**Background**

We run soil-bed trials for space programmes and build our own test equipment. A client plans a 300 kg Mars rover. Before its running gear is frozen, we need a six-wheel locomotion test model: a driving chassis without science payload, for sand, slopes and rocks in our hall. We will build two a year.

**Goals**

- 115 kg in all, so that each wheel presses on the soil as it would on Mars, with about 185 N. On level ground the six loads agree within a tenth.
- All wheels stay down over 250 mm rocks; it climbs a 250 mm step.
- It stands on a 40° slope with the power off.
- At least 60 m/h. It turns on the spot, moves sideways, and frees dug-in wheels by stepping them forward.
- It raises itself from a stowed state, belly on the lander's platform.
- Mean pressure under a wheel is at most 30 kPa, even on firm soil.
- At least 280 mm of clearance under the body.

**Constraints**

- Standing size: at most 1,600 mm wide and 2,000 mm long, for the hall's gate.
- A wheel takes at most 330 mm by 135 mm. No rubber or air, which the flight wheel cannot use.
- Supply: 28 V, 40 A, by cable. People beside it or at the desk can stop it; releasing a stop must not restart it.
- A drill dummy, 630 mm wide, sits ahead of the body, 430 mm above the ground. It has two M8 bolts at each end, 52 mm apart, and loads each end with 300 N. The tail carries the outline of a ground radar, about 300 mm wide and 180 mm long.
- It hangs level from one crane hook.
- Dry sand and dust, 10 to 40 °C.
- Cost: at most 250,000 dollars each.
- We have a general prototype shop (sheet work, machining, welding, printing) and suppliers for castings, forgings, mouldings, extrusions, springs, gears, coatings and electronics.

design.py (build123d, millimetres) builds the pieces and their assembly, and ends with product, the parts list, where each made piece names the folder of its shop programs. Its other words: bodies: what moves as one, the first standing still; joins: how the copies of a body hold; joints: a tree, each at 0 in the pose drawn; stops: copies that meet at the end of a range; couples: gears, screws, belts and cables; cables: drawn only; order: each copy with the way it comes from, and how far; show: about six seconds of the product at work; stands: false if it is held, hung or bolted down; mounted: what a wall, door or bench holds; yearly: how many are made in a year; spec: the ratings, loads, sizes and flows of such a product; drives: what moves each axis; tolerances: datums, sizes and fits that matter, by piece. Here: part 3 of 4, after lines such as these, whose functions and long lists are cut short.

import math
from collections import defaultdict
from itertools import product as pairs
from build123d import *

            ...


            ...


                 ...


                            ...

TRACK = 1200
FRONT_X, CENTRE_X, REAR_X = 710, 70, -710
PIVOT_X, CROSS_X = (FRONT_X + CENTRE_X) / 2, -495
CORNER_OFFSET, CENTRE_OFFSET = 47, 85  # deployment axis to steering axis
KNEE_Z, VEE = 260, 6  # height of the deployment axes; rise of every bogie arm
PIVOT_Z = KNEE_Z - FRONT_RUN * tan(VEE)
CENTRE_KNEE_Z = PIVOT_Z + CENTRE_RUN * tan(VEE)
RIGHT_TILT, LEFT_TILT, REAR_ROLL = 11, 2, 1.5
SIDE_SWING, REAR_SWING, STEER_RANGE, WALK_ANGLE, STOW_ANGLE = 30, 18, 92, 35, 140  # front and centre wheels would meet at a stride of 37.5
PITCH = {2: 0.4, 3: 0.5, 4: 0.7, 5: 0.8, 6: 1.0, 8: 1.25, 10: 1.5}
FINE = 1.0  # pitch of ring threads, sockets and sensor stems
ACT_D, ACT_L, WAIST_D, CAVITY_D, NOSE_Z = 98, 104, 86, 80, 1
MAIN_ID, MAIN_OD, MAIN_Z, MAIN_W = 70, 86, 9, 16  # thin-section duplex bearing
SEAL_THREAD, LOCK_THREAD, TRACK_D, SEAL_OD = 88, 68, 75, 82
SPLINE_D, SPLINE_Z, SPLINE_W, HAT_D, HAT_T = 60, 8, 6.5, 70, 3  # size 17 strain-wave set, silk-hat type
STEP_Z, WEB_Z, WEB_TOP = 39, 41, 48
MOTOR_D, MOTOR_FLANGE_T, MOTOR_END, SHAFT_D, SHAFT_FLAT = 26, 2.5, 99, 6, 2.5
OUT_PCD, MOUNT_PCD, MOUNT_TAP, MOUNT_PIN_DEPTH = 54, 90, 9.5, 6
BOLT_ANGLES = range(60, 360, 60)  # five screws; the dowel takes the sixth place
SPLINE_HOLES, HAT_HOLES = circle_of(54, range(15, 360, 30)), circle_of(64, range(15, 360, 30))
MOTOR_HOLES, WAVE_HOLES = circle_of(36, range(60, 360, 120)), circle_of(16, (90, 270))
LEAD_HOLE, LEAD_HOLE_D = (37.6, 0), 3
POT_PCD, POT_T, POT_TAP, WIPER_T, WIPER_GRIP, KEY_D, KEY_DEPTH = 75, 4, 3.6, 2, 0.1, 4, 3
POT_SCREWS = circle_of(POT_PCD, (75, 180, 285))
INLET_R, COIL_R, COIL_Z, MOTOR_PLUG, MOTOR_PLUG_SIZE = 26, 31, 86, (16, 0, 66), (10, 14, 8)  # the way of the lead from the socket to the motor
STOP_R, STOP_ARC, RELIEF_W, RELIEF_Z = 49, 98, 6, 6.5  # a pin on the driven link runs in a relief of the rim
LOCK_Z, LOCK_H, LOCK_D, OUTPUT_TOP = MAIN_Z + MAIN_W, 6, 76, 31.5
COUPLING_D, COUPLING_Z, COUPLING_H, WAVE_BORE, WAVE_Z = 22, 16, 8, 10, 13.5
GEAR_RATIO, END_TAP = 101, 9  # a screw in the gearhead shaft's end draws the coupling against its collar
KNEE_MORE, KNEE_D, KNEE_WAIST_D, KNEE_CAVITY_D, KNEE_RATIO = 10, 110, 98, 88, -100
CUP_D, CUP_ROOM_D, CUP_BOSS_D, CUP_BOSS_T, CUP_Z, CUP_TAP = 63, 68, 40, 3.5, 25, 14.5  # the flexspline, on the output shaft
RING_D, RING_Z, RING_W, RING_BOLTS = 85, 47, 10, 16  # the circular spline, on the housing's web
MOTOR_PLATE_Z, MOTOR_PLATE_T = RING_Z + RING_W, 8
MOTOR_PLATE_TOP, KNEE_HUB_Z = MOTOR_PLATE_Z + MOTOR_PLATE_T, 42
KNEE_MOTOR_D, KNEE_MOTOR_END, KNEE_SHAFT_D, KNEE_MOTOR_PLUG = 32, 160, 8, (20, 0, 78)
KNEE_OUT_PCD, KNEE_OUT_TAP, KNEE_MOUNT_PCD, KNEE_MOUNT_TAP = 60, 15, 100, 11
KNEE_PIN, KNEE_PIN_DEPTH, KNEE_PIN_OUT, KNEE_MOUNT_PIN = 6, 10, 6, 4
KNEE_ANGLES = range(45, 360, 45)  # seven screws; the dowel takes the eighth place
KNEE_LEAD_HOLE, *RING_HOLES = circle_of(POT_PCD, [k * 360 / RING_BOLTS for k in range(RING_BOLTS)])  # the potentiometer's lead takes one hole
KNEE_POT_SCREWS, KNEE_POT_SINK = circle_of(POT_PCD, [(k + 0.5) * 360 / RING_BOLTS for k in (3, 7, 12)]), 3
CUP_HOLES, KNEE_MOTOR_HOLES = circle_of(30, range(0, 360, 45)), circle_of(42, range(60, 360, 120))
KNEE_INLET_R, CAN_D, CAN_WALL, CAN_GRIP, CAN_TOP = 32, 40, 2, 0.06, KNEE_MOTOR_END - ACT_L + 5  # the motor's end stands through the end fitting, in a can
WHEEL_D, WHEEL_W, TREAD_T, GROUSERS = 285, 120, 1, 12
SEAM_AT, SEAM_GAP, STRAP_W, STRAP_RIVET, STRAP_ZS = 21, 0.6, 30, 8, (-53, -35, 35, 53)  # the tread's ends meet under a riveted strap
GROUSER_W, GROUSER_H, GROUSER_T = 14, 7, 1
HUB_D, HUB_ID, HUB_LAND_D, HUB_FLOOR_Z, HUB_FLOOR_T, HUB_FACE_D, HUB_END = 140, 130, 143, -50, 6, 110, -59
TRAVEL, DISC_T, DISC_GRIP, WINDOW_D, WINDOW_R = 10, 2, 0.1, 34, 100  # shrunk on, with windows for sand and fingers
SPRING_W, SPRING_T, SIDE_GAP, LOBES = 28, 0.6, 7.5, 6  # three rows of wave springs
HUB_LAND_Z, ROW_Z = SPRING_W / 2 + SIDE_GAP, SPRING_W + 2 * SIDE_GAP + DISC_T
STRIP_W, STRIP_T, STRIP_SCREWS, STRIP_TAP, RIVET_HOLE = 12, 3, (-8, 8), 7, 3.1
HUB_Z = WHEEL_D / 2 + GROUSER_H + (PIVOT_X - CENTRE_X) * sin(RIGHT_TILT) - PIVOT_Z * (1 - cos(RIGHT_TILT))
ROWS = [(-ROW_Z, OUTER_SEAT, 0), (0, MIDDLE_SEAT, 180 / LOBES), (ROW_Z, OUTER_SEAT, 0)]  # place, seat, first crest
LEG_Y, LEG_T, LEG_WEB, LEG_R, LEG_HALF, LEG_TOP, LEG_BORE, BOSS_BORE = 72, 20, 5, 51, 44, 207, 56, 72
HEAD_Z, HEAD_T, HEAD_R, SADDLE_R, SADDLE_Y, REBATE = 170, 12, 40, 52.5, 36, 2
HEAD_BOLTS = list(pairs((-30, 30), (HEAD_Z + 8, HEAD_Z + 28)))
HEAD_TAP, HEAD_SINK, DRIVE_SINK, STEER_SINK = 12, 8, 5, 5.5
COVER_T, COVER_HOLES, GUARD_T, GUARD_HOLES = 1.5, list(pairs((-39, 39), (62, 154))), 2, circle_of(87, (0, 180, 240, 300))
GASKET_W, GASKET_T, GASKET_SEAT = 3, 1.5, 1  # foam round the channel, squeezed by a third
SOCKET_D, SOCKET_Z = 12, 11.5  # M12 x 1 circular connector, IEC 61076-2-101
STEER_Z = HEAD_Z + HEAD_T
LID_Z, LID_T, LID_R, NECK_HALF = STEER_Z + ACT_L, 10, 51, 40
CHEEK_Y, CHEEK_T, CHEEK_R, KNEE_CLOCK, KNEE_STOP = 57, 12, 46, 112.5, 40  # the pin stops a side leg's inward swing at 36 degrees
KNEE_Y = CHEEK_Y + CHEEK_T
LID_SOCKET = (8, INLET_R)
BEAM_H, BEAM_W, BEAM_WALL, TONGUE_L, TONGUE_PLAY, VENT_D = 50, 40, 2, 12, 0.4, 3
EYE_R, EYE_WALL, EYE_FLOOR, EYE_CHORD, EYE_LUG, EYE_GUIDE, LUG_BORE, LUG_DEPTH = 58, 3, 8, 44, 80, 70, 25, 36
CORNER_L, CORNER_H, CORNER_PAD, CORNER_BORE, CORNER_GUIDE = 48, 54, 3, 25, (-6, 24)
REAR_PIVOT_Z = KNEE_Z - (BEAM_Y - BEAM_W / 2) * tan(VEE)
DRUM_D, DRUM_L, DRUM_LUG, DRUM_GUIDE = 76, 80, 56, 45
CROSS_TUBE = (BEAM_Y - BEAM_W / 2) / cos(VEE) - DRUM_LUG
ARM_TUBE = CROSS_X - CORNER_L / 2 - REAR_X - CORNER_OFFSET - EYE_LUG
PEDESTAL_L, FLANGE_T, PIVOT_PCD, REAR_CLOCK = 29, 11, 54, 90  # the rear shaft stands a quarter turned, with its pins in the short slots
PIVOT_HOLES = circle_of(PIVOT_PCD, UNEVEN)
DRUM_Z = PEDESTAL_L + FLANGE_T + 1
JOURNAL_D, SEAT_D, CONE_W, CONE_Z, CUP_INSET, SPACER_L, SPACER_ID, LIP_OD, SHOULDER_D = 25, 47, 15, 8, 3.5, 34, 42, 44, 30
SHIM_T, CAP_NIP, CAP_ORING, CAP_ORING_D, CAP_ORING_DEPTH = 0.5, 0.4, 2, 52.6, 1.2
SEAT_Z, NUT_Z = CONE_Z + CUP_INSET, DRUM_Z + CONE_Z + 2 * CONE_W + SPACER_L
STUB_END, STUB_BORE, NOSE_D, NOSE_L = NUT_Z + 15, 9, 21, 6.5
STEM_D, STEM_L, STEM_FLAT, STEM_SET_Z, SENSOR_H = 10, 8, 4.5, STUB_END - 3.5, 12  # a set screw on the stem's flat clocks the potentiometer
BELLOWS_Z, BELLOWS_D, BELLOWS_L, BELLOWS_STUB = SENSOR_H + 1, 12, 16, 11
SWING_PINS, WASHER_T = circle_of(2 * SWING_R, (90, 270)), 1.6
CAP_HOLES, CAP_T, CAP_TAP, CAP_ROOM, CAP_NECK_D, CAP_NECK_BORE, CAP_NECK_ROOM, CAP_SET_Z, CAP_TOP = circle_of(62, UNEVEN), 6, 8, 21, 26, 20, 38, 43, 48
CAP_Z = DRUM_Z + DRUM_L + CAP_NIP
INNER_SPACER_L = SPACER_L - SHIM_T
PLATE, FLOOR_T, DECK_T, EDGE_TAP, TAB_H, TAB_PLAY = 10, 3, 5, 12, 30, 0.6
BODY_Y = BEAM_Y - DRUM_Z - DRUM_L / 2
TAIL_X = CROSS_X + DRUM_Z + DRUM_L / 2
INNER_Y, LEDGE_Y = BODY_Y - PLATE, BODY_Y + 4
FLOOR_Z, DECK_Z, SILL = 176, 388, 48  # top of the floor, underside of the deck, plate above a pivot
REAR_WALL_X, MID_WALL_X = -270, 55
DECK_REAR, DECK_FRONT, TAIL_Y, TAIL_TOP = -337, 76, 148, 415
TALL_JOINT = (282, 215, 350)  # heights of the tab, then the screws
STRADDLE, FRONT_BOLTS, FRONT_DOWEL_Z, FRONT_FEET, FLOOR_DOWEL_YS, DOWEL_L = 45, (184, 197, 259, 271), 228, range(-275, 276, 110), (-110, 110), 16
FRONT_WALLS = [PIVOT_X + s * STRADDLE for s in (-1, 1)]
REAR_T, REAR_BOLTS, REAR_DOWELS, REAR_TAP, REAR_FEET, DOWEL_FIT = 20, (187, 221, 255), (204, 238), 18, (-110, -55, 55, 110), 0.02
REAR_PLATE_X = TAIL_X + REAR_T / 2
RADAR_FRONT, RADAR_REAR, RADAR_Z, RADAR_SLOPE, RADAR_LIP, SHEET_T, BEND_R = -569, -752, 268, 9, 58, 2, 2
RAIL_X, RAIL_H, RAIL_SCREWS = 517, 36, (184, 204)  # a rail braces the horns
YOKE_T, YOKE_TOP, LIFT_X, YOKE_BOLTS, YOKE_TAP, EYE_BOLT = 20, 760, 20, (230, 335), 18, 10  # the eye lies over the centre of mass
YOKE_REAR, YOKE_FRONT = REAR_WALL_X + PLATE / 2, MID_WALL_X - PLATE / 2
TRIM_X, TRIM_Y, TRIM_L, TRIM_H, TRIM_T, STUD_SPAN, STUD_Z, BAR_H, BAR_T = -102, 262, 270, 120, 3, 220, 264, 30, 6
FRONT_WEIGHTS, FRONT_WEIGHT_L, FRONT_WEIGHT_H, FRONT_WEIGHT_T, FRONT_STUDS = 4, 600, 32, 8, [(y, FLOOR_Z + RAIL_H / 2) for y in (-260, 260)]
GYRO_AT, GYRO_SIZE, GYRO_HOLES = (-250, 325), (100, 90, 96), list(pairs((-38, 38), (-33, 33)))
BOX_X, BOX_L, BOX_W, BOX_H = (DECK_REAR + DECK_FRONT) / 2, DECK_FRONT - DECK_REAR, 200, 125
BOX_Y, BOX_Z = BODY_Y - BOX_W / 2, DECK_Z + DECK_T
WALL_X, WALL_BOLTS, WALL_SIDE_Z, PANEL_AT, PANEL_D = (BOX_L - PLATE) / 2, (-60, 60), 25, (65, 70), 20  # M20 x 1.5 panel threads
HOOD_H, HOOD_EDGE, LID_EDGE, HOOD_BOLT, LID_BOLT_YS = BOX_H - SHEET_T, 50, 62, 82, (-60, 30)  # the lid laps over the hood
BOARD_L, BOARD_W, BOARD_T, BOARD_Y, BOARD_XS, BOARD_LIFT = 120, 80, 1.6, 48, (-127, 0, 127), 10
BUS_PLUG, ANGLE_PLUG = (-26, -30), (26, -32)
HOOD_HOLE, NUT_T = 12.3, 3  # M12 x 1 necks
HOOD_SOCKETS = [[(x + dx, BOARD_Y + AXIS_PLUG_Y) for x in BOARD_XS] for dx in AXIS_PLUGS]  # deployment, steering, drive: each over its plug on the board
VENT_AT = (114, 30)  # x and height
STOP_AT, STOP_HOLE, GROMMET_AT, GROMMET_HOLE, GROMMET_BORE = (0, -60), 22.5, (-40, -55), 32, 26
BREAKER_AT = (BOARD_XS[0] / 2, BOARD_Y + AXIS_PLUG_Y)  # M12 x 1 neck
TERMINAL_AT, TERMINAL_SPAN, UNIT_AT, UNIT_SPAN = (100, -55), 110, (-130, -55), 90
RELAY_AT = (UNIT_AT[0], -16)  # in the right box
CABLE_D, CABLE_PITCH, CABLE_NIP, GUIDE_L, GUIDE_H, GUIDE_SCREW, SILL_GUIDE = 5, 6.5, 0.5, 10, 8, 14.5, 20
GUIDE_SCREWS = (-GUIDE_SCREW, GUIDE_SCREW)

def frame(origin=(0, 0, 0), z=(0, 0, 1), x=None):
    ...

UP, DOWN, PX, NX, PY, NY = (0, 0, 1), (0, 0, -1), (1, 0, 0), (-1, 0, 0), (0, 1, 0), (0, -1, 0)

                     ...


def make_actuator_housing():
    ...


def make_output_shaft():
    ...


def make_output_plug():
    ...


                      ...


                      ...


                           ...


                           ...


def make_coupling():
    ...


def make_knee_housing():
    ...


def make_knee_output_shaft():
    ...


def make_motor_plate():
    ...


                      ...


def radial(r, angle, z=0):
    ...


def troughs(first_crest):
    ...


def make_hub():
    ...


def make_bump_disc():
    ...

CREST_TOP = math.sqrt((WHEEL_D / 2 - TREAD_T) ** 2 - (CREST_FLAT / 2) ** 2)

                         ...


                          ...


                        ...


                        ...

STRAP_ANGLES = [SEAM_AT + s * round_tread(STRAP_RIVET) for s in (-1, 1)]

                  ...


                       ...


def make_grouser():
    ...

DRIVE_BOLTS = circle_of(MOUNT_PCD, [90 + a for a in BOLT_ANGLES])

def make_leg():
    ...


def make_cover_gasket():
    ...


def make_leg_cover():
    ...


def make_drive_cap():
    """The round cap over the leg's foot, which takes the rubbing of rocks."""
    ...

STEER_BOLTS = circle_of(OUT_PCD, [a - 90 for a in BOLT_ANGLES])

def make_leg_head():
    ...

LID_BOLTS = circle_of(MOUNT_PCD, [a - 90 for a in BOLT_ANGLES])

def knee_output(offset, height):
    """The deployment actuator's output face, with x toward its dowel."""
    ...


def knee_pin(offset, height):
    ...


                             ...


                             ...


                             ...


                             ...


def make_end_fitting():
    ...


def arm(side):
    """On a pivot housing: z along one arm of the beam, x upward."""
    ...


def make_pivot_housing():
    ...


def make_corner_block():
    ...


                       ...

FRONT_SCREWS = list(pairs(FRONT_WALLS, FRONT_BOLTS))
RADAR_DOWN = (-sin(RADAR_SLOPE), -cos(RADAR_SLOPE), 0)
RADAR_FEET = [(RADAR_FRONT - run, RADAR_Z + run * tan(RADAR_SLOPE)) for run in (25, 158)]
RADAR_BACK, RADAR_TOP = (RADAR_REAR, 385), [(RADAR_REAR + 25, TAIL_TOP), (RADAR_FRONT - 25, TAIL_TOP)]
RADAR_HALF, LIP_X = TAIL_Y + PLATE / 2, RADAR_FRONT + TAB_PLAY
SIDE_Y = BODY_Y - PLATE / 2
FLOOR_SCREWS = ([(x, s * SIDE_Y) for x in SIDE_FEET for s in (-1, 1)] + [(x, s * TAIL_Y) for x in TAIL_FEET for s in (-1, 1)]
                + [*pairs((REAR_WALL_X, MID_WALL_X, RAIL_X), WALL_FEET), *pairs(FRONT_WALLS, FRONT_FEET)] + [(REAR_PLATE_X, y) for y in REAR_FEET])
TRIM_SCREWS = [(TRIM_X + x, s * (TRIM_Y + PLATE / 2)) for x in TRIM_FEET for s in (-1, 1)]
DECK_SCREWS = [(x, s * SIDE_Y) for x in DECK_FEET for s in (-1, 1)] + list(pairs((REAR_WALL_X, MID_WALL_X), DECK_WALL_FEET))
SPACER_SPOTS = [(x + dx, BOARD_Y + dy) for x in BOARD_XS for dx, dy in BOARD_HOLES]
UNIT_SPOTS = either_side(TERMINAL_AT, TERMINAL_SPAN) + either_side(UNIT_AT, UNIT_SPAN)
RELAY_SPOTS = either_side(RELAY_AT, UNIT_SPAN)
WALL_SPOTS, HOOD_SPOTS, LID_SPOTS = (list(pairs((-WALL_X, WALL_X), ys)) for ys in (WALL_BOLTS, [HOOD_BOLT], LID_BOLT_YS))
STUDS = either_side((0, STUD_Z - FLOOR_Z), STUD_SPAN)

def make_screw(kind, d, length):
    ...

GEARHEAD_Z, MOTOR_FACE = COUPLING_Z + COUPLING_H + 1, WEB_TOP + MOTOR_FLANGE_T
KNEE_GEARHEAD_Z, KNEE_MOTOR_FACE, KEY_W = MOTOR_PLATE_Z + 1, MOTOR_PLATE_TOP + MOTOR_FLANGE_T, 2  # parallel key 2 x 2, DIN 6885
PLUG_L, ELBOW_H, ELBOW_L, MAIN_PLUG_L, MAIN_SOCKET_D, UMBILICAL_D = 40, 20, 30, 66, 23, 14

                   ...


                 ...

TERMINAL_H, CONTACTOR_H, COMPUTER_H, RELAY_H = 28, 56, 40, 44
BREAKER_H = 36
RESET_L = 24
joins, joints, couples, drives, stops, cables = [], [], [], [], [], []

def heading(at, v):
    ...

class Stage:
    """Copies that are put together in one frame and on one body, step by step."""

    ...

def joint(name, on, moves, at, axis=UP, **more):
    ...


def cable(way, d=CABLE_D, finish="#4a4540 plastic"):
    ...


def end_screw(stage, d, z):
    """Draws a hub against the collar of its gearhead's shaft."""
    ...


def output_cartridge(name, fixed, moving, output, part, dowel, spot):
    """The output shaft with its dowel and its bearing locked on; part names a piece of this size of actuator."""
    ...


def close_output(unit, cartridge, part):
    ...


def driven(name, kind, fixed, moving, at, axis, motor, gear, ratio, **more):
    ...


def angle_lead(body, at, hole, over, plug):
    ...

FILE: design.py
def actuator(name, fixed, moving, at, output, kind, axis, **more):
    """Housing on the fixed body, output shaft on the moving one; both frames lie in the output face."""
    rotor, module = f"{name} rotor", "Steering motor" if kind == "steer" else "Motor"
    motor = Stage(f"{name} motor", at, fixed)
    case = motor.put(f"{module} module")
    fast = motor.view(body=rotor)
    shaft = fast.put(f"{module} shaft", along=True)
    fast.put("Coupling", come=DOWN, travel=20)
    end_screw(fast, 3, WAVE_Z)
    fast.screw("Set screw M3x6", [(SHAFT_FLAT + 6, 0, COUPLING_Z + COUPLING_H / 2)], PX, 15)

    cartridge, out = output_cartridge(name, fixed, moving, output, str, "Dowel 4x10", Pos(OUT_PCD / 2, 0, -4))
    spline = cartridge.put("Circular spline", travel=30)
    cartridge.screw("Cap screw M3x12", at_z(SPLINE_HOLES, SPLINE_Z + SPLINE_W))

    unit = Stage(f"{name} actuator", at, fixed)
    housing = unit.put("Actuator housing")
    joins.append([unit.put("Dowel 3x10", [Pos(MOUNT_PCD / 2, 0, ACT_L - MOUNT_PIN_DEPTH)], travel=15), housing, "press"])
    unit.put("Flexspline", come=DOWN, travel=50)
    unit.screw("Cap screw M3x8", at_z(HAT_HOLES, WEB_Z - HAT_T), DOWN, 50)
    if kind == "steer":
        unit.put("Angle track", come=DOWN, travel=45)
        unit.screw("Cap screw M2x12", at_z(POT_SCREWS, WEB_TOP), UP, 75)
        joins.append([cartridge.put("Angle wiper", travel=10), out, "press"])
        angle_lead(fixed, at, LEAD_HOLE, WEB_TOP, MOTOR_PLUG)
    close_output(unit, cartridge, str)
    unit.fit(motor, UP, 100)
    unit.screw("Cap screw M3x8", at_z(MOTOR_HOLES, MOTOR_FACE), UP, 70)
    # The wave generator is turned slowly as it goes in; the gear is run and its mesh checked through the port before the plug shuts it
    wave_plug = unit.view(body=rotor).put("Wave generator", come=DOWN, travel=25)
    unit.view(body=rotor).screw("Cap screw M3x8", at_z(WAVE_HOLES, WAVE_Z), DOWN, 30)
    joins.append([unit.view(output, moving).put("Output plug", come=DOWN, travel=15), out, "press"])
    driven(name, kind, fixed, moving, at, axis, [case, shaft], [wave_plug, spline], GEAR_RATIO, **more)
    return unit


def knee_actuator(name, fixed, moving, at, output, axis):
    def part(piece): return f"Knee {piece[0].lower()}{piece[1:]}"

    motor = Stage(f"{name} motor", at, fixed)
    motor.put("Motor plate", [Pos(0, 0, MOTOR_PLATE_Z)])
    case = motor.put("Knee motor module", travel=30)
    fast = motor.view(body=f"{name} rotor")
    shaft = fast.put("Knee motor shaft", along=True)
    motor.screw("Cap screw M3x8", at_z(KNEE_MOTOR_HOLES, KNEE_MOTOR_FACE), UP, 110)
    wave_plug = fast.put("Knee wave generator", come=DOWN, travel=20)
    end_screw(fast, 4, KNEE_HUB_Z)

    cartridge, out = output_cartridge(name, fixed, moving, output, part, "Dowel 6x16", Pos(KNEE_OUT_PCD / 2, 0, -KNEE_PIN_OUT))
    joins.append([cartridge.put("Knee angle wiper", travel=10), out, "press"])
    flex = cartridge.put("Knee flexspline", travel=15)
    cartridge.screw("Cap screw M6x16", at_z(CUP_HOLES, CUP_Z + CUP_BOSS_T), UP, 50)

    unit = Stage(f"{name} actuator", at, fixed)
    housing = unit.put("Knee housing")
    joins.append([unit.put("Dowel 4x10", [Pos(KNEE_MOUNT_PCD / 2, 0, ACT_L - MOUNT_PIN_DEPTH)], travel=15), housing, "press"])
    unit.put("Knee angle track", come=DOWN, travel=45)
    unit.screw("Cap screw M2x8", at_z(KNEE_POT_SCREWS, RING_Z - KNEE_POT_SINK), UP, 75)
    close_output(unit, cartridge, part)
    unit.put("Knee circular spline", travel=65)
    unit.fit(motor, UP, 75)
    unit.screw("Cap screw M4x25", at_z(RING_HOLES, MOTOR_PLATE_TOP), UP, 130)
    angle_lead(fixed, at, KNEE_LEAD_HOLE, MOTOR_PLATE_TOP, KNEE_MOTOR_PLUG)
    driven(name, "deploy", fixed, moving, at, axis, [case, shaft], [wave_plug, flex], KNEE_RATIO, range=[-WALK_ANGLE, STOW_ANGLE])
    return unit


def service_loop(body, at, plug=MOTOR_PLUG):
    """The socket goes in first. Its lead makes a turn round the motor, so that it is plugged while the actuator is still in the hand."""
    fall = (COIL_Z - plug[2] - 2) / 4
    turn = [(body, at, (*polar(COIL_R, 240 + 90 * k), COIL_Z - fall * k), (*polar(1, 330 + 90 * k), -fall / 45)) for k in range(5)]
    return [*turn, (body, at, Vector(plug) - (0, MOTOR_PLUG_SIZE[1] / 2, 0), PY)]

def wheel(name, at):
    rim = Stage(name, at, name)
    hub = rim.put("Hub")
    for z, seat, first in sorted(ROWS, key=lambda row: abs(row[0])):
        come = DOWN if z < 0 else UP
        if z:  # bump stops are shrunk on against the middle land
            joins.append([rim.put("Bump disc", [Pos(0, 0, math.copysign(HUB_LAND_Z + DISC_T / 2, z) - DISC_T / 2)], come, 50), hub, "press"])
        rim.put("Outer spring" if z else "Middle spring", [Pos(0, 0, z) * Rot(0, 0, first)], come, 50 if z else 85)
    spokes = [(a, Vector(*polar(1, a))) for a in range(0, 360, 360 // GROUSERS)]
    for a, out in spokes:
        seats = [(seat / 2 + SPRING_T, z) for z, seat, first in ROWS if a in [t % 360 for t in troughs(first)]]
        rim.put("Clamp strip", [radial(r, a, z) for r, z in seats], out, 85)
        rim.put("Button screw M3x8", [radial(r + STRIP_T, a, z + dz) for r, z in seats for dz in STRIP_SCREWS], out, 85)
    rim.put("Tread", travel=130)
    rim.put("Seam strap", come=(*polar(1, SEAM_AT), 0), travel=15)
    for a in STRAP_ANGLES:
        rim.put("Tread rivet", [radial(WHEEL_D / 2 + TREAD_T, a, z) for z in STRAP_ZS], (*polar(1, a), 0), 15)
    under = CREST_TOP - SPRING_T - STRIP_T
    for a, out in spokes:  # on a crest a screw and strip clamp grouser, tread and spring; elsewhere a blind rivet holds the grouser
        crests = [z for z, _, first in ROWS if (a - first) % (360 / LOBES) == 0]
        rim.put("Grouser", [radial(WHEEL_D / 2, a)], out, 15)
        rim.put("Tread rivet", [radial(WHEEL_D / 2 + GROUSER_T, a, z) for z, _, _ in ROWS if z not in crests], out, 15)
        for z in crests:  # the middle row's strips go in through the discs' windows
            rim.feed("Crest strip", [radial(under, a, z)], *([(0, 0, math.copysign(ROW_Z, z))] if z else [out * (WINDOW_R - under), (0, 0, 2 * ROW_Z)]))
        rim.put("Button screw M3x6", [radial(WHEEL_D / 2 + GROUSER_T, a, z) for z in crests], out, 15)
    return rim


def guide(stage, origin, up, across):
    """Clamps three cables side by side; returns its frame."""
    spot = frame(origin, up, across)
    stage.put("Cable guide", [spot], up, 15)
    stage.put("Button screw M3x12", [spot * Pos(x, 0, GUIDE_H) for x in GUIDE_SCREWS], up, 20)
    return stage.at * spot


def through(body, clamp, toward, flip=1):
    """The three slots of a guide, each as its two ends, passed in the direction that is nearest to toward."""
    s = math.copysign(1, Vector(heading(clamp, PY)).dot(Vector(toward)))
    return [[(body, clamp, (flip * k * CABLE_PITCH, s * y, (CABLE_D - CABLE_NIP) / 2), (0, s, 0)) for y in (-GUIDE_L / 2, GUIDE_L / 2)] for k in (1, 0, -1)]


def beside(body, at, p, v, across, pitch=CABLE_PITCH):
    """One more point on each of three cables that run side by side."""
    return [[(body, at, Vector(p) + Vector(across).normalized() * k * pitch, v)] for k in (1, 0, -1)]


def strung(*stretches):
    return [sum(strand, []) for strand in zip(*stretches)]


def leg(name, bogie, at, offset, knee_z, slope, turn):
    """One leg on its bogie's stage; at lies in the wheel's centre, y outboard. Returns what the beam and the harness need."""
    hand, carrier = math.copysign(1, offset), f"{name} bracket"
    knee = at * frame((offset, -KNEE_Y, knee_z), NY, (hand * cos(slope), 0, -sin(slope)))
    eye = knee * Pos(0, 0, ACT_L)
    steer, drive = at * frame((0, 0, STEER_Z), UP, NY), at * frame((0, HUB_FLOOR_Z, 0), PY, UP)
    hub = at * frame(z=PY, x=UP) * Rot(0, 0, turn)

    upright = Stage(f"{name} leg", at * frame((0, LEG_Y, 0), PY, NX), f"{name} leg")
    upright.put("Leg")
    head = upright.view(at * Pos(0, 0, HEAD_Z))
    top = head.put("Leg head", come=NY, travel=30)
    upright.screw("Cap screw M6x20", at_z(HEAD_BOLTS, LEG_T - HEAD_SINK))
    joins.append([head.put("Stop pin 4x16", [Pos(0, STOP_R, 1.5)], travel=40), top, "press"])
    head.fit(actuator(f"{name} steer", carrier, upright.body, steer, steer, "steer", UP, range=[-STEER_RANGE, STEER_RANGE]), UP, 40)
    head.screw("Cap screw M5x12", at_z(STEER_BOLTS, STEER_SINK), DOWN, 25)
    forward = math.copysign(1, heading(at, PY)[1])
    socket = frame((0, LEG_TOP, SOCKET_Z), PY, PX)
    upright.put("Drive socket", [socket], PY, 15)
    upright.fit(actuator(f"{name} drive", upright.body, f"{name} wheel", drive, hub * Pos(0, 0, HUB_FLOOR_Z), "drive", (0, 0, forward)), DOWN, 30)
    upright.screw("Cap screw M4x40", at_z(DRIVE_BOLTS, LEG_T - DRIVE_SINK), UP, 50)
    upright.put("Cover gasket", [Pos(0, 0, LEG_T - GASKET_SEAT)], travel=15)
    upright.put("Leg cover" if name.startswith("rear") else "Grey leg cover", [Pos(0, 0, LEG_T)], travel=15)
    upright.screw("Button screw M3x6", at_z(COVER_HOLES, LEG_T + COVER_T))
    upright.put("Drive cap", [Pos(0, 0, LEG_T + COVER_T)], travel=15)
    upright.screw("Button screw M3x8", at_z(GUARD_HOLES, LEG_T + COVER_T + GUARD_T))

    def mount(fitting):
        beam = bogie.view(eye)
        output = at * knee_output(offset, knee_z)
        inlet = Pos(-KNEE_INLET_R, 0, EYE_FLOOR)
        joins.append([beam.put("Motor can", come=DOWN, travel=75), fitting, "press"])
        beam.put("Knee socket", [inlet], travel=65)
        beam.fit(knee_actuator(f"{name} deploy", bogie.body, carrier, knee, output, (0, 0, -hand)), DOWN, 70)
        beam.screw("Cap screw M5x16", at_z(circle_of(KNEE_MOUNT_PCD, KNEE_ANGLES), EYE_FLOOR), UP, 75)
        beam.put("Knee plug", [inlet], travel=45)
        lid = Stage(carrier, at * Pos(0, 0, LID_Z), carrier)
        piece = f"{'Corner' if abs(offset) == CORNER_OFFSET else 'Centre'} bracket {'A' if hand > 0 else 'B'}"
        pin_x, pin_z = knee_pin(offset, knee_z - LID_Z)
        joins.append([lid.put(piece), lid.put("Stop pin 6x20", [frame((pin_x, -CHEEK_Y, pin_z), NY)], NY, 25), "press"])
        outlet = Pos(hand * LID_SOCKET[0], LID_SOCKET[1], LID_T)
        lid.put("Socket", [outlet], travel=35)
        on_bracket = bogie.view(at, carrier)
        on_bracket.fit(lid, PY, 30)
        bogie.view(output, carrier).screw("Cap screw M6x25", at_z(circle_of(KNEE_OUT_PCD, KNEE_ANGLES), -CHEEK_T), DOWN, 140)
        on_bracket.fit(upright, DOWN, 80)
        on_lid = bogie.view(lid.at, carrier)
        on_lid.screw("Cap screw M4x16", at_z(LID_BOLTS, LID_T))
        on_lid.put("Elbow plug", [outlet], travel=25)
        bogie.view(upright.at, upright.body).put("Drive plug", [socket], PY, 25)
        crest = knee_z + CHEEK_R
        on_cheek = guide(on_bracket, (hand * LID_SOCKET[0], -CHEEK_Y - CHEEK_T / 2, crest), UP, (-hand, 0, 0))
        on_lug = guide(beam, (EYE_GUIDE, hand * BEAM_H / 2, BEAM_W / 2), (0, hand, 0), UP)

        to_knee, to_steering, to_drive = through(bogie.body, on_lug, heading(eye, NX))
        lean = 55 if name.startswith("front") else 25  # of the drive's lead, where it arches over the leg
        drive_slot, steering_slot, _ = through(carrier, on_cheek, heading(at, PY))
        to_knee += [(bogie.body, eye, (44, hand * 47, 46), (-0.55, hand * 0.35, 0.75)), (bogie.body, eye, (-4, hand * 34, 88), (-1, -hand * 0.6, 0.2)),
                    (bogie.body, eye * inlet, (0, 0, PLUG_L), DOWN)]
        to_steering += [(bogie.body, eye, (24, hand * 92, 10), (-0.7, hand * 0.6, -0.45)), *steering_slot,
                        (carrier, lid.at * outlet, (0, -ELBOW_L, ELBOW_H), PY)]
        to_drive += [(bogie.body, eye, (22, hand * 98, 0), (-0.7, hand * 0.6, -0.45)), *drive_slot,
                     (carrier, at, (hand * 2, -22, crest + 36), (-hand * 0.1, 0.45, 1)), (upright.body, at, (-hand * lean, 50, 364), (-hand * 0.4, 1, -0.3)),
                     (upright.body, upright.at * socket, (0, 0, PLUG_L), DOWN)]
        cable([(bogie.body, eye * inlet, (0, 0, -8), DOWN), *service_loop(bogie.body, knee, KNEE_MOTOR_PLUG)], 3, "white plastic")
        cable([(carrier, lid.at * outlet, (0, 0, -8), DOWN), *service_loop(carrier, steer)], 3, "white plastic")
        cable([(upright.body, upright.at, (0, LEG_TOP - 8, SOCKET_Z), NY), (upright.body, upright.at, (0, 0, SOCKET_Z), NY),
               (upright.body, drive, (-22, 0, ACT_L), DOWN), *service_loop(upright.body, drive)], 3, "white plastic")
        return [to_knee, to_steering, to_drive]

    wheels.append((f"{name} wheel", hub))
    return eye, hand, mount


def pivot(name, at, swing, tilt, side):
    """The stub shaft goes on the frame; returns the frame of the housing that rocks on it."""
    stub = Stage(f"{name} shaft", at * Rot(0, 0, 0 if swing == SIDE_SWING else REAR_CLOCK), "frame")
    shaft = stub.put("Pivot shaft")
    pins = stub.put("Stop pin 8x20", [Pos(*p, PEDESTAL_L + 1) for p in SWING_PINS], travel=25)
    joins.extend([pin, shaft, "press"] for pin in pins)
    stub.put("Pedestal", come=DOWN, travel=15)
    # The ground sets a bogie
    joint(name, "frame", name, at, (0, 0, side), range=[-swing - tilt, swing - tilt], holds_by="load")
    return stub, pins[0], at * Rot(0, 0, side * tilt)


def hang(bogie, drum, stub, name):
    """Bearings into the welded beam, the beam on to its shaft, then nut, sensor and cap."""
    inside, between = bogie.view(drum), Pos(0, 0, DRUM_Z + CONE_Z + CONE_W)

    def bearing(at):
        inside.put("Pivot bearing outer", [at], travel=85)
        inside.view(body="frame").put("Pivot bearing inner", [at], along=True)

    joins.append([inside.put("Pivot seal", travel=85), name, "press"])
    bearing(Pos(0, 0, DRUM_Z + CONE_Z))
    inside.put("Outer spacer", [between], travel=75)
    inside.view(body="frame").put("Inner spacer", [between], travel=75)
    inside.view(body="frame").put("Pivot shim", [between * Pos(0, 0, INNER_SPACER_L)], travel=35)
    bearing(frame((0, 0, NUT_Z), DOWN))
    fixed, rocking, cap, flat_down = rover.view(stub.at), rover.view(drum, bogie.body), Pos(0, 0, CAP_Z), Pos(0, 0, STUB_END) * Rot(0, 0, -90)
    fixed.fit(bogie, UP, 100)
    fixed.put("Locknut", [Pos(0, 0, NUT_Z)], travel=25)
    fixed.put("Bogie sensor", [flat_down], travel=15)
    rocking.put("Bogie sensor shaft", [flat_down], along=True)
    fixed.screw("Set screw M3x6", [(0, -STEM_FLAT - 6, STEM_SET_Z)], NY, 15)
    rocking.put("Bellows coupling", [flat_down * Pos(0, 0, BELLOWS_Z)], travel=15)
    rocking.screw("Set screw M3x6", [(0, -SHAFT_FLAT - 6, STUB_END + BELLOWS_Z + 3)], NY, 15)
    rocking.put("Cap O-ring", [Pos(0, 0, CAP_Z - (CAP_NIP + CAP_ORING_DEPTH) / 2)], travel=55)
    rocking.put("Pivot cap", [cap], travel=65)
    rocking.view(drum * cap).screw("Cap screw M4x12", at_z(CAP_HOLES, CAP_T), UP, 60)
    rocking.view(drum * cap).screw("Set screw M3x6", [(0, -SHAFT_FLAT - 6, CAP_SET_Z)], NY, 15)


def weld(stage, piece, at, onto):
    name = stage.view(at).put(piece, come=NX if piece in ("End fitting", "Corner block") else UP, travel=25)
    joins.append([name, onto, "weld"])  # TIG under argon, in a jig that holds the seats of the end fittings from the pivot's bore
    return name


BODY = Pos(0, 0, HUB_Z)
rover, wheels, harness = Stage("rover", BODY, "frame"), [], {}
def lengthwise(y, t=PLATE): return frame((0, y + t / 2, 0), NY, PX)
def crosswise(x): return frame((x - PLATE / 2, 0, 0), PX, PY)


PIVOTS = {"right": BODY * frame((PIVOT_X, -BODY_Y, PIVOT_Z), NY, PX), "left": BODY * frame((PIVOT_X, BODY_Y, PIVOT_Z), PY, NX),
          "rear": BODY * frame((TAIL_X, 0, REAR_PIVOT_Z), NX, NY)}
stubs = {"right": pivot("right bogie", PIVOTS["right"], SIDE_SWING, RIGHT_TILT, 1), "left": pivot("left bogie", PIVOTS["left"], SIDE_SWING, LEFT_TILT, -1),
         "rear": pivot("rear bogie", PIVOTS["rear"], REAR_SWING, REAR_ROLL, -1)}


def bolt_on(stage, key, plate=PLATE):
    stub = stubs[key][0]
    stage.view(stub.at).fit(stub, UP, 15)
    stage.view(stub.at).screw("Washer M8", at_z(PIVOT_HOLES, -plate), DOWN, 10)
    stage.view(stub.at).screw(f"Cap screw M8x{plate + PEDESTAL_L + FLANGE_T}", at_z(PIVOT_HOLES, -plate - WASHER_T), DOWN, 70)


def front_bulkhead(name, x):
    wall = Stage(name, BODY, "frame")
    plate = wall.put("Front bulkhead", [crosswise(x)])
    dowels = [wall.screw("Dowel 6x16", [(x, s * (INNER_Y - KNEE_PIN_DEPTH), FRONT_DOWEL_Z)], (0, s, 0), 20) for s in (-1, 1)]
    joins.extend([dowel, plate, "press"] for dowel in dowels)
    return wall, plate


def build_frame():
    tail = Stage("tail", BODY, "frame")
    rear_plate = tail.put("Rear plate", [crosswise(TAIL_X + PLATE / 2)])
    bolt_on(tail, "rear", REAR_T)
    for s in -1, 1:
        dowels = tail.screw("Dowel 6x16", [(REAR_PLATE_X, s * (TAIL_Y - PLATE / 2 - KNEE_PIN_DEPTH), z) for z in REAR_DOWELS], (0, s, 0), 20)
        joins.extend([dowel, rear_plate, "press"] for dowel in dowels)
        tail.put("Tail plate" if s < 0 else "Left tail plate", [lengthwise(s * TAIL_Y)], (0, s, 0), 25)
        tail.screw("Cap screw M8x25", [(REAR_PLATE_X, s * RADAR_HALF, z) for z in REAR_BOLTS], (0, s, 0))
    rover.put("Rear bulkhead", [crosswise(REAR_WALL_X)])
    rover.fit(tail, NX, 25)
    rover.screw("Button screw M5x20", [(YOKE_REAR, s * TAIL_Y, z) for s in (-1, 1) for z in TALL_JOINT[1:]], PX)
    rover.put("Gyro unit", [frame((YOKE_REAR - PLATE, *GYRO_AT), NX, PY)], NX, 20)
    rover.screw("Button screw M5x16", [(YOKE_REAR, GYRO_AT[0] + y, GYRO_AT[1] + z) for y, z in GYRO_HOLES], PX)
    rover.put("Lifting yoke", [lengthwise(0, YOKE_T)], PX, 25)
    rover.screw("Cap screw M8x25", [(YOKE_REAR - PLATE, 0, z) for z in YOKE_BOLTS], NX)
    rover.put("Middle bulkhead", [crosswise(MID_WALL_X)], PX, 25)
    rover.screw("Cap screw M8x25", [(YOKE_FRONT + PLATE, 0, z) for z in YOKE_BOLTS], PX)
    bulkheads = {}
    for s, key in (-1, "right"), (1, "left"):
        wall = Stage(f"{key} wall", BODY, "frame")
        wall.put("Side plate", [lengthwise(s * SIDE_Y)])
        bolt_on(wall, key)
        rover.fit(wall, (0, s, 0), 30)
        if s < 0:
            for name, x in zip(("behind", "ahead of"), FRONT_WALLS):
                group, bulkheads[x] = front_bulkhead(f"bulkhead {name} the pivots", x)
                rover.fit(group, PY, 25)
        rover.screw("Button screw M5x20", [(x, s * BODY_Y, z) for x, z in [*pairs((REAR_WALL_X, MID_WALL_X), TALL_JOINT[1:]), *FRONT_SCREWS]], (0, s, 0))

    # The bare floor is screwed to the squared frame, and its dowel holes are drilled and reamed through it into the bulkheads.
    # It is marked to that frame and comes off to be deburred and reamed to its sliding fit; a screw press, backed on the bulkhead's top edge, sets the dowels
    for x, plate in bulkheads.items():
        dowels = rover.screw("Dowel 6x16", [(x, y, FLOOR_Z - FLOOR_T + DOWEL_L) for y in FLOOR_DOWEL_YS], DOWN, 20)
        joins.extend([dowel, plate, "press"] for dowel in dowels)
    floor = Stage("floor", BODY, "frame")
    floor.put("Floor", [Pos(0, 0, FLOOR_Z - FLOOR_T)])
    for s in -1, 1:
        stack = floor.view(BODY * frame((TRIM_X, s * TRIM_Y, FLOOR_Z), (0, s, 0), (-s, 0, 0)))
        stack.put("Trim holder", come=PY, travel=15)
        stack.screw("Hexagon screw M8x45", at_z(STUDS, 0), DOWN, 50)
        stack.put("Trim weight", [Pos(0, 0, PLATE)], travel=45)
        stack.put("Clamp bar", [Pos(0, 0, PLATE + TRIM_T)], travel=40)
        stack.screw("Knurled nut", at_z(STUDS, PLATE + TRIM_T + BAR_T))
    floor.screw("Countersunk screw M4x10", at_z(TRIM_SCREWS, FLOOR_Z - FLOOR_T), DOWN, 20)
    rover.fit(floor, DOWN, 140)
    nose = Stage("nose", BODY, "frame")
    nose.put("Front rail", [crosswise(RAIL_X)])
    rail = nose.view(BODY * crosswise(RAIL_X))
    rail.screw("Hexagon screw M8x60", at_z(FRONT_STUDS, PLATE), UP, 65)
    for k in range(1, FRONT_WEIGHTS + 1):
        rail.put("Front weight", [Pos(0, 0, -k * FRONT_WEIGHT_T)], DOWN, 65)
    rail.screw("Knurled nut", at_z(FRONT_STUDS, -FRONT_WEIGHTS * FRONT_WEIGHT_T), DOWN, 30)
    rover.fit(nose, UP, 160)
    for s in -1, 1:
        rover.screw("Button screw M5x20", [(RAIL_X, s * BODY_Y, z) for z in RAIL_SCREWS], (0, s, 0))
    rover.screw("Countersunk screw M4x10", at_z(FLOOR_SCREWS, FLOOR_Z - FLOOR_T), DOWN, 20)


BOXES = {s: BODY * Pos(BOX_X, s * BOX_Y, BOX_Z) * Rot(0, 0, 0 if s > 0 else 180) for s in (-1, 1)}
BOARD_TOP = BOARD_LIFT + BOARD_T
PANEL_PARTS = {(-1, -1): "Umbilical socket", (-1, 1): "Reset button", (1, -1): "Service socket", (1, 1): "Blanking plug"}
CONNECTORS = [("Knee socket", "Knee plug"), ("Socket", "Plug"), ("Drive socket", "Drive plug")]  # 17, 12 and 8 poles: a lead fits only its own kind of axis


def build_boxes():
    deck = Stage("deck", BODY, "frame")
    plate = deck.put("Deck", [Pos(0, 0, DECK_Z)])
    for s, at in BOXES.items():
        box = deck.view(at)
        box.put("End wall", [crosswise(x) for x in (-WALL_X, WALL_X)], travel=15)
        box.screw("Button screw M4x12", at_z(WALL_SPOTS, -DECK_T), DOWN, 20)
        box.put("Grommet", [Pos(*GROMMET_AT)], travel=15)
        box.put("Board spacer", [Pos(*p) for p in SPACER_SPOTS], travel=15)
        box.put("Drive board", [Pos(x, BOARD_Y, BOARD_LIFT) for x in BOARD_XS], travel=20)
        box.screw("Button screw M3x6", at_z(SPACER_SPOTS, BOARD_TOP), UP, 15)
        box.put("Terminal block", [Pos(*TERMINAL_AT)], travel=20)
        box.put("Contactor" if s < 0 else "Computer", [Pos(*UNIT_AT)], along=True)
        if s < 0:
            box.put("Safety relay", [Pos(*RELAY_AT)], along=True)
        box.screw("Button screw M4x8", at_z(UNIT_SPOTS + RELAY_SPOTS * (s < 0), 3), UP, 15)
        for end in -1, 1:
            panel = [frame((end * BOX_L / 2, *PANEL_AT), (end, 0, 0))]
            box.put(PANEL_PARTS[s, end], panel, (end, 0, 0), 40)
    rover.fit(deck, UP, 400)
    rover.screw("Countersunk screw M4x12", at_z(DECK_SCREWS, BOX_Z), UP, 140)
    for s, at in BOXES.items():
        hood, lid = (Stage(f"{'right' if s < 0 else 'left'} {name}", at, "frame") for name in ("hood", "lid"))
        hood.put("Hood")
        for (socket, _), spots in zip(CONNECTORS, HOOD_SOCKETS):
            hood.put(socket, [Pos(*p, HOOD_H) for p in spots], travel=15)
            hood.put("Panel nut", [Pos(*p, HOOD_H - SHEET_T - NUT_T) for p in spots], DOWN, 15)
        hood.put("Main breaker" if s < 0 else "Logic breaker", [Pos(*BREAKER_AT, HOOD_H - SHEET_T)], DOWN, 30)
        hood.put("Breaker nut", [Pos(*BREAKER_AT, HOOD_H)], travel=30)
        hood.screw("Vent", [(VENT_AT[0], BOX_W / 2, VENT_AT[1])], PY, 15)
        hood.screw("Panel nut", [(VENT_AT[0], BOX_W / 2 - SHEET_T, VENT_AT[1])], NY, 15)
        lid.put("Box lid")
        lid.put("Stop button", [Pos(*STOP_AT, BOX_H)], travel=45)
        lid.put("Stop button nut", [Pos(*STOP_AT, BOX_H - SHEET_T - 5)], DOWN, 40)
        box = rover.view(at)
        for sheet, side, spots in (hood, 1, at_z(HOOD_SPOTS, HOOD_H)), (lid, -1, at_z(LID_SPOTS, BOX_H)):
            box.fit(sheet, UP, 140)
            box.screw("Button screw M4x8", spots, UP, 15)
            box.screw("Button screw M4x8", [(x, side * BOX_W / 2, WALL_SIDE_Z) for x in (-WALL_X, WALL_X)], (0, side, 0), 15)
        for (_, plug), spots in zip(CONNECTORS, HOOD_SOCKETS):
            box.put(plug, [Pos(*p, HOOD_H) for p in spots], travel=20)
    rover.put("Eye bolt", [Pos(LIFT_X, 0, YOKE_TOP)], travel=30)


def build_bogie(key, legs):
    """legs: name, place of the wheel, offset of its deployment axis toward the pivot, that axis's height, the wheel's turn."""
    (stub, pin, drum), name = stubs[key], f"{key} bogie"
    tilted = drum * PIVOTS[key].inverse() * BODY
    bogie, beam = Stage(name, drum, name), Stage(f"{key} beam", drum, name)
    housing = beam.put("Pivot housing", [Pos(0, 0, DRUM_Z)])
    stops.extend({"joint": name, "at": end, "between": [housing, pin]} for end in next(j for j in joints if j["name"] == name)["range"])
    mounts = []
    for leg_name, (x, s), offset, knee_z, turn in legs:
        at = tilted * Pos(x, s * TRACK / 2, 0) * Rot(0, 0, 0 if s > 0 else 180)
        eye, hand, mount = leg(leg_name, rover.view(body=name), at, s * offset, knee_z, 0 if key == "rear" else VEE, turn)
        side = int(math.copysign(1, (drum.inverse() * eye).position.X))
        lug = drum * Pos(0, 0, DRUM_Z) * arm(side)
        tube = "Cross tube" if key == "rear" else "Front tube" if x == FRONT_X else "Centre tube"
        last, corner = weld(beam, tube, lug * Pos(0, 0, DRUM_LUG), housing), None
        if key == "rear":
            corner = eye * Pos(EYE_LUG + ARM_TUBE + CORNER_L / 2, 0, 0)
            block = beam.view(corner).put("Corner block", come=DOWN, travel=15)
            joins.append([block, last, "weld"])
            last = weld(beam, "Arm tube", corner * frame((-CORNER_L / 2, 0, BEAM_W / 2), NX, (0, hand, 0)), block)
        mounts.append((leg_name, side, hand, lug, corner, mount, weld(beam, "End fitting", eye, last)))
    bogie.fit(beam)
    hang(bogie, drum, stub, housing)
    for leg_name, side, hand, lug, corner, mount, fitting in mounts:
        on_sill = guide(rover.view(PIVOTS[key]), (side * SILL_GUIDE, SILL, -PLATE / 2), PY, (side, 0, 0))
        on_lug = guide(rover.view(lug, name), (BEAM_H / 2, 0, DRUM_GUIDE), PX, (0, -side, 0))
        flip = -1 if corner else 1
        way = [through("frame", on_sill, heading(drum, UP), flip), beside(name, drum, (side * 16, SILL + 14, 52), (side * 0.1, -0.1, 1), (side * flip, 0, 0)),
               through(name, on_lug, heading(lug, UP), flip)]
        if corner:
            on_corner = guide(rover.view(corner, name), (CORNER_GUIDE[0], hand * CORNER_H / 2, CORNER_GUIDE[1]), (0, hand, 0), (1, 0, -1))
            way += [beside(name, lug, (BEAM_H / 2 + 6, 0, DRUM_LUG + CROSS_TUBE - 50), UP, (0, side, 0)), through(name, on_corner, heading(corner, NX), flip)]
        harness[leg_name] = strung(*way, mount(fitting))


build_frame()
build_boxes()
for key, s in ("right", -1), ("left", 1):
    build_bogie(key, [(f"front {key}", (FRONT_X, s), -CORNER_OFFSET, KNEE_Z, 10), (f"centre {key}", (CENTRE_X, s), CENTRE_OFFSET, CENTRE_KNEE_Z, RIGHT_TILT)])
build_bogie("rear", [(f"rear {key}", (REAR_X, s), CORNER_OFFSET, KNEE_Z, 20) for key, s in (("right", -1), ("left", 1))])
rover.feed("Radar tray", [frame(z=NY, x=PX)], (0, RADAR_HALF + 30, 0), (0, 0, -170))
for out, spots in (RADAR_DOWN, RADAR_FEET), (NX, [RADAR_BACK]):
    rover.view(BODY * frame(z=NY, x=PX)).screw("Button screw M4x8", [Vector(*p, s * TAIL_Y) + Vector(out) * SHEET_T for p in spots for s in (-1, 1)], out, 15)
rover.put("Radar lid", [Pos(0, 0, TAIL_TOP)], travel=15)
rover.screw("Button screw M4x8", [(x, s * TAIL_Y, TAIL_TOP + SHEET_T) for x, _ in RADAR_TOP for s in (-1, 1)], UP, 15)
for name, hub in wheels:
    on_hub = rover.view(hub, name)
    on_hub.fit(wheel(name, hub), DOWN, 125)
    on_hub.screw("Cap screw M5x12", at_z(circle_of(OUT_PCD, BOLT_ANGLES), HUB_FLOOR_Z - HUB_FLOOR_T), DOWN, 25)
rover.view(BOXES[-1]).put("Umbilical plug", [frame((-BOX_L / 2, *PANEL_AT), NX)], NX, 20)


# Harness: from each leg's board to three sockets in the hood; from there over the sill beside the pivot, and out along the beam

def fixed_lead(at, way, d, finish):
    cable([("frame", at, p, v) for p, v in way], d, finish)


def in_box(s, p, v): return "frame", BOXES[s], p, v


HEADER_Z = BOARD_TOP + 7

for key, s in ("right", -1), ("left", 1):
    def run(p, v, across, pitch=CABLE_PITCH):
        return beside("frame", BODY, (p[0], s * p[1], p[2]), (v[0], s * v[1], v[2]), (across[0], s * across[1], across[2]), pitch)

    routes = {"rear": [run((-285, 235, 612), (-0.5, -1, -0.1), (-s, s / 2, 0), 9), run((-352, 70, 460), (-0.15, -0.5, -1), NY),
                       run((-358, 22, 320), (-0.15, -0.1, -1), NY)],
              "centre": [run((-140, 300, 700), (-0.1, 0, 1), PX if s > 0 else PY, 22), run((-85, 322, 735), (1, 0.15, -0.5), (-0.4, 0, -1), 18),
                         run((-15, 346, 530), (0.1, 0.03, -1), NX, 24), run((-25, 346, 385), (0, -0.1, -1), NX, 18),
                         run((-15, 305, 332), (0.35, -1, -0.1), NX, 9), run((MID_WALL_X, 255, 325), (1, -0.15, 0), NY),
                         run((300, 240, 296), (1, 0.1, -0.05), NY), run((360, 275, 286), (0.5, 0.85, -0.05), (0.85, -0.5, 0))],
              "front": [run((95, 290, 590), (1, -0.15, -0.55), (-0.3, -1, -0.5)), run((250, 240, 400), (0.7, -0.2, -0.7), NY),
                        run((385, 250, 296), (0.7, 0.6, -0.3), (0.7, -0.7, 0))]}
    for board, (row, free) in zip(range(3)[::s], routes.items()):  # the right box stands half a turn round
        spots = [axis[board] for axis in HOOD_SOCKETS]
        for x, y in spots:  # the bow lets the hood be lifted
            fixed_lead(BOXES[s], [((x, y, HEADER_Z), UP), ((x, y + 16, HOOD_H / 2), UP), ((x, y, HOOD_H - 8), UP)], 4, "white plastic")
        plugs = [[in_box(s, (*p, HOOD_H + PLUG_L), UP)] for p in spots]
        for strand in strung(plugs, strung(*free)[::-1 if row == "centre" else 1], harness[f"{row} {key}"]):
            cable(strand)

    box, (tx, ty), (ux, uy) = BOXES[s], TERMINAL_AT, UNIT_AT
    for k, x in enumerate(BOARD_XS):  # motor rail, logic rail and CAN to each board
        start, end = (tx - 20 + 14 * k, ty + 10, TERMINAL_H), (x + BUS_PLUG[0], BOARD_Y + BUS_PLUG[1], HEADER_Z + 4)
        middle = (Vector(start) + Vector(end)) / 2
        fixed_lead(box, [(start, UP), ((middle.X, middle.Y, 84 - 10 * k), (end[0] - start[0], end[1] - start[1], 0)), (end, DOWN)], 5, "grey plastic")
    top, inlet = CONTACTOR_H if s < 0 else COMPUTER_H, (8 - BOX_L / 2, *PANEL_AT)
    line, load = ((BREAKER_AT[0] + dx, BREAKER_AT[1], HOOD_H - SHEET_T - BREAKER_H) for dx in (-5, 5))
    # The stop button's two leads are long enough to lay the lid aside
    fixed_lead(box, [((tx - 30, ty - 12, TERMINAL_H), UP), ((120, ty - 25, 100), PX), ((170, ty - 25, 72), DOWN), ((120, ty - 30, 48), NX),
                     ((35, ty - 25, 48), NX), ((STOP_AT[0] + 5, STOP_AT[1], BOX_H - 34), UP)], 3, "yellow plastic")
    loop = [((STOP_AT[0] - 5, STOP_AT[1], BOX_H - 34), DOWN), ((-60, uy - 28, 72), NX), ((-150, uy - 28, 72), NX), ((-175, uy - 20, 92), UP), ((-150, uy - 14, 110), PX)]
    if s < 0:  # supply in, through the main breaker; motor rail to the contactor
        fixed_lead(box, [(inlet, PX), ((-140, 56, 58), (1, -0.1, -0.2)), ((-90, 62, 54), (1, 0.4, 0.2)), (line, UP)], 5, "red plastic")
        fixed_lead(box, [(load, DOWN), ((-40, 50, 62), (0.6, -1, 0.2)), ((60, -15, 100), (1, -0.3, 0)), ((tx + 10, ty - 8, TERMINAL_H), DOWN)], 5, "red plastic")
        fixed_lead(box, [((tx - 32, ty + 12, TERMINAL_H), UP), ((-20, ty + 24, 95), NX), ((ux + 15, uy + 12, top), DOWN)], 6, "red plastic")
        # The safety relay's leads: stop button, umbilical, contactor, reset button, terminal block
        ports = [(RELAY_AT[0] + dx, RELAY_AT[1], RELAY_H) for dx in range(-30, 31, 15)]
        for way in ([*loop[:3], ((-178, uy, 84), (0, 1, 0.3)), (ports[0], DOWN)],
                    [((inlet[0], inlet[1] - 4, inlet[2]), PX), ((-160, 22, 84), (0.3, -1, 0)), (ports[1], DOWN)],
                    [((ux, uy - 10, top), UP), ((ux, uy + 12, top + 22), PY), (ports[2], DOWN)],
                    [((BOX_L / 2 - RESET_L, *PANEL_AT), NX), ((130, 36, 104), (-1, -0.4, 0)), ((-70, 2, 104), NX), (ports[3], DOWN)],
                    [((tx - 18, ty - 4, TERMINAL_H), UP), ((-20, ty + 10, 108), NX), (ports[4], DOWN)]):
            fixed_lead(box, way, 3, "yellow plastic")
    else:  # the logic rail through its breaker; supply, CAN and the service socket's Ethernet to the computer
        fixed_lead(box, [((tx + 10, ty - 8, TERMINAL_H), UP), ((60, -15, 100), (-1, 0.3, 0)), ((-40, 50, 62), (-0.6, 1, -0.2)), (load, UP)], 3, "red plastic")
        fixed_lead(box, [(line, DOWN), ((-80, 40, 66), (-0.4, -1, 0)), ((ux + 25, uy + 28, top), DOWN)], 3, "red plastic")
        fixed_lead(box, [((tx - 32, ty + 12, TERMINAL_H), UP), ((-20, ty + 24, 95), NX), ((ux + 15, uy + 12, top), DOWN)], 6, "grey plastic")
        fixed_lead(box, [*loop, ((20, ty - 34, 108), PX), ((tx - 40, ty - 14, TERMINAL_H), DOWN)], 3, "yellow plastic")
        fixed_lead(box, [(inlet, PX), ((-165, 10, 85), (0.3, -1, 0)), ((ux - 15, uy + 20, top), DOWN)], 5, "blue plastic")


def up_through(s, dx, dy):
    return [in_box(s, (GROMMET_AT[0] + dx, GROMMET_AT[1] + dy, z), UP) for z in (-12, 6)]


def to_terminal(s, dx, dy, high):
    return [*up_through(s, dx, 0), in_box(s, (15, TERMINAL_AT[1] + dy, high), PX), in_box(s, (TERMINAL_AT[0] - 42, TERMINAL_AT[1] + dy, TERMINAL_H), DOWN)]


def backward(way): return [(body, at, p, -Vector(v)) for body, at, p, v in way[::-1]]


for way, low, d, finish in ((4.5, 0, 62), 315, 8, "red plastic"), ((-5.5, 8, 72), 302, 6, "grey plastic"):  # motor rail; logic rail, stop loop and CAN
    cable([*backward(to_terminal(-1, *way)), ("frame", BODY, (BOX_X, 0, low), (-0.2, 1, 0)), *to_terminal(1, *way)], d, finish)
cable([in_box(-1, (8 - BOX_L / 2, PANEL_AT[0], PANEL_AT[1] - 6), PX), in_box(-1, (-150, 40, 54), (1, -1, 0)),  # the umbilical's Ethernet
       in_box(-1, (-80, -20, 58), (1, -1, -0.5)), *backward(up_through(-1, -7, 6.5)), ("frame", BODY, (BOX_X, 0, 289), (-0.2, 1, 0)), *up_through(1, -7, 6.5),
       in_box(1, (-78, -52, 68), NX), in_box(1, (UNIT_AT[0] + 25, UNIT_AT[1], COMPUTER_H), DOWN)], 5, "blue plastic")
for key, s, board, dy, free in (("right", -1, 0, 6.5, [((FRONT_WALLS[0], -235, 230), NX), ((MID_WALL_X, -190, 290), (-1, 0.1, 0.25))]),
                                ("left", 1, 2, 6.5, [((FRONT_WALLS[0], 235, 230), NX), ((MID_WALL_X, 190, 290), (-1, -0.1, 0.25))]),
                                ("rear", -1, 2, -6.5, [((REAR_WALL_X, -70, 250), (1, -0.4, 0.3))])):  # bogie angles go to spare inputs
    x = BOARD_XS[board] + ANGLE_PLUG[0]
    cable([*[("frame", PIVOTS[key], (0, 0, z), DOWN) for z in (STUB_END - STEM_L, -REAR_T - 2)], *[("frame", BODY, p, v) for p, v in free], *up_through(s, 0.5, dy),
           in_box(s, ((GROMMET_AT[0] + x) / 2, -18, 52), (x - GROMMET_AT[0], 70, 0)),
           in_box(s, (x, BOARD_Y + ANGLE_PLUG[1], HEADER_Z), DOWN)], 3, "white plastic")
cable([("frame", BODY, (YOKE_REAR - PLATE, *GYRO_AT), PX), ("frame", BODY, (-215, -170, 325), (0.2, 1, 0)), ("frame", BODY, (-190, 90, 325), (0.1, 1, 0)),
       *up_through(1, -1.5, -6.5), in_box(1, (-75, -70, 70), NX), in_box(1, (UNIT_AT[0] + 20, UNIT_AT[1] - 22, COMPUTER_H), DOWN)], 4, "white plastic")

# The umbilical hangs loose, down to the laboratory supply and the operator's station
DRAPE = [((195, -400, 440), (-0.05, -1, -0.45)), ((160, -640, 270), (-0.2, -0.8, -0.8)),
         ((112, -765, 20), (-0.12, -0.1, -1)), ((40, -830, UMBILICAL_D / 2 + 1 - HUB_Z), (-0.7, -0.7, 0))]
cable([in_box(-1, (-BOX_L / 2 - MAIN_PLUG_L, *PANEL_AT), NX), *[("frame", BODY, p, v) for p, v in DRAPE]], UMBILICAL_D, "#8d8880 plastic")


def made(make, material, finish, **more):
    return make, {"folder": make.__name__[5:], "material": material, "finish": finish, **more}


def bought(make, name, finish="stainless steel", **more):
    return make, {"bought": name, "finish": finish, **more}


def standard(make, name):
    return make, {"bought": name}


def thread(male, d, z0, z1, pitch=FINE, at=(0, 0)):
    return {"male": male, "d": d, "pitch": pitch, "from": [*at, z0], "to": [*at, z1]}


def screws(name, kind, sizes):
    return {f"{name} M{d}x{n}": standard(lambda d=d, n=n: make_screw(kind, d, n), f"{kind} M{d}x{n}") for d, n in sizes}


ALU, STRONG_ALU, SHEET_ALU, TITANIUM = "aluminium 6061-T6", "aluminium 7075-T6", "aluminium 5052-H32", "titanium grade 2"
STAINLESS, STRIP, SPRING_STRIP = "stainless steel 303", "stainless steel 304", "stainless spring steel 301"
TAN, GREY, BRIGHT, DULL = "#b8946a paint", "#938e86 paint", "aluminium", "titanium"
GEAR = "strain wave reducer set, size 17, 100:1, silk hat, high-torque series, with Oldham hub"
KNEE_GEAR = "strain wave reducer set, size 25, 100:1, cup, high-torque series, with Oldham hub"
MAIN_BEARING, KNEE_BEARING = (f"thin-section angular-contact ball bearing pair {MAIN_ID + more}x{MAIN_OD + more}x{MAIN_W}, preloaded" for more in (0, KNEE_MORE))
# The motors are built to order
MODULE = "gear motor: 26 mm brushed DC 48 V 0.9 A, 39 mN m, with thermistor, detent brake 10 mN m, encoder, planetary {}:1"
KNEE_MODULE = "gear motor: 32 mm brushed DC 48 V 2.1 A, 112 mN m, with thermistor, detent brake 30 mN m, encoder, planetary 35:1"
RING_POT, KNEE_POT = (f"ring potentiometer {CAVITY_D + more} mm 5 kOhm, conductive plastic, keyed" for more in (0, KNEE_MORE))
BOGIE_POT, PIVOT_BEARING = "servo potentiometer 22 mm 5 kOhm", "tapered roller bearing 32005 X, 25x47x15"


def tapped_end(d, z): return [thread(False, d, z + 0.5, z + 0.5 + END_TAP, PITCH[d])]
def tapped_track(spots): return [thread(False, 2, STEP_Z, STEP_Z - POT_TAP, PITCH[2], p) for p in spots]


def connectors(socket, plug, poles):
    rating = f"{poles} poles, keyed, 30 V {2 if poles == 8 else 1.5} A"
    return {socket: bought(make_socket, f"M12 panel socket, {rating}", grams=12, threads=[thread(True, SOCKET_D, 0, -8), thread(True, SOCKET_D, 3, 12)]),
            plug: bought(make_plug, f"M12 cable plug, {rating}", "black plastic", grams=18, threads=[thread(False, SOCKET_D, 4, 12)])}


CATALOGUE = {
    "Actuator housing": made(make_actuator_housing, ALU, DULL, threads=[thread(False, SEAL_THREAD, NOSE_Z, MAIN_Z - 2)]),
    "Output shaft": made(make_output_shaft, STRONG_ALU, DULL, threads=[thread(True, LOCK_THREAD, OUTPUT_TOP, LOCK_Z + 1)]),
    "Output plug": made(make_output_plug, STRONG_ALU, DULL),
    "Lock ring": made(make_lock_ring, STAINLESS, "stainless steel", threads=[thread(False, LOCK_THREAD, 0, LOCK_H)]),
    "Seal ring": made(make_seal_ring, STAINLESS, "stainless steel", threads=[thread(True, SEAL_THREAD, NOSE_Z, MAIN_Z - 2)]),
    "Coupling": made(make_coupling, STAINLESS, "stainless steel"),
    "Knee housing": made(make_knee_housing, ALU, DULL, threads=[thread(False, SEAL_THREAD + KNEE_MORE, NOSE_Z, MAIN_Z - 2)]),
    "Knee output shaft": made(make_knee_output_shaft, STRONG_ALU, DULL, threads=[thread(True, LOCK_THREAD + KNEE_MORE, OUTPUT_TOP, LOCK_Z + 1)]),
    "Knee lock ring": made(make_knee_lock_ring, STAINLESS, "stainless steel", threads=[thread(False, LOCK_THREAD + KNEE_MORE, 0, LOCK_H)]),
    "Knee seal ring": made(make_knee_seal_ring, STAINLESS, "stainless steel", threads=[thread(True, SEAL_THREAD + KNEE_MORE, NOSE_Z, MAIN_Z - 2)]),
    "Motor plate": made(make_motor_plate, STRONG_ALU, BRIGHT),
    "Motor can": made(make_motor_can, ALU, DULL),
    "Hub": made(make_hub, ALU, BRIGHT),
    "Bump disc": made(make_bump_disc, ALU, BRIGHT),
    "Outer spring": made(make_outer_spring, SPRING_STRIP, "stainless steel"),
    "Middle spring": made(make_middle_spring, SPRING_STRIP, "stainless steel"),
    "Clamp strip": made(make_clamp_strip, STRIP, "stainless steel"),
    "Crest strip": made(make_crest_strip, STRIP, "stainless steel"),
    "Tread": made(make_tread, SPRING_STRIP, "stainless steel"),
    "Seam strap": made(make_seam_strap, SPRING_STRIP, "stainless steel"),
    "Grouser": made(make_grouser, STRIP, "stainless steel"),
    "Leg": made(make_leg, STRONG_ALU, BRIGHT),
    "Cover gasket": made(make_cover_gasket, "foam", "black rubber"),
    "Leg cover": made(make_leg_cover, SHEET_ALU, TAN),
    "Grey leg cover": made(make_leg_cover, SHEET_ALU, "#77787a paint"),
    "Drive cap": made(make_drive_cap, SHEET_ALU, TAN),
    "Leg head": made(make_leg_head, STRONG_ALU, BRIGHT),
    "Corner bracket A": made(make_corner_bracket_a, STRONG_ALU, BRIGHT),
    "Corner bracket B": made(make_corner_bracket_b, STRONG_ALU, BRIGHT),
    "Centre bracket A": made(make_centre_bracket_a, STRONG_ALU, BRIGHT),
    "Centre bracket B": made(make_centre_bracket_b, STRONG_ALU, BRIGHT),
    "End fitting": made(make_end_fitting, TITANIUM, DULL),
    "Pivot housing": made(make_pivot_housing, TITANIUM, DULL),
    "Corner block": made(make_corner_block, TITANIUM, DULL),
    "Front tube": made(make_front_tube, TITANIUM, DULL),
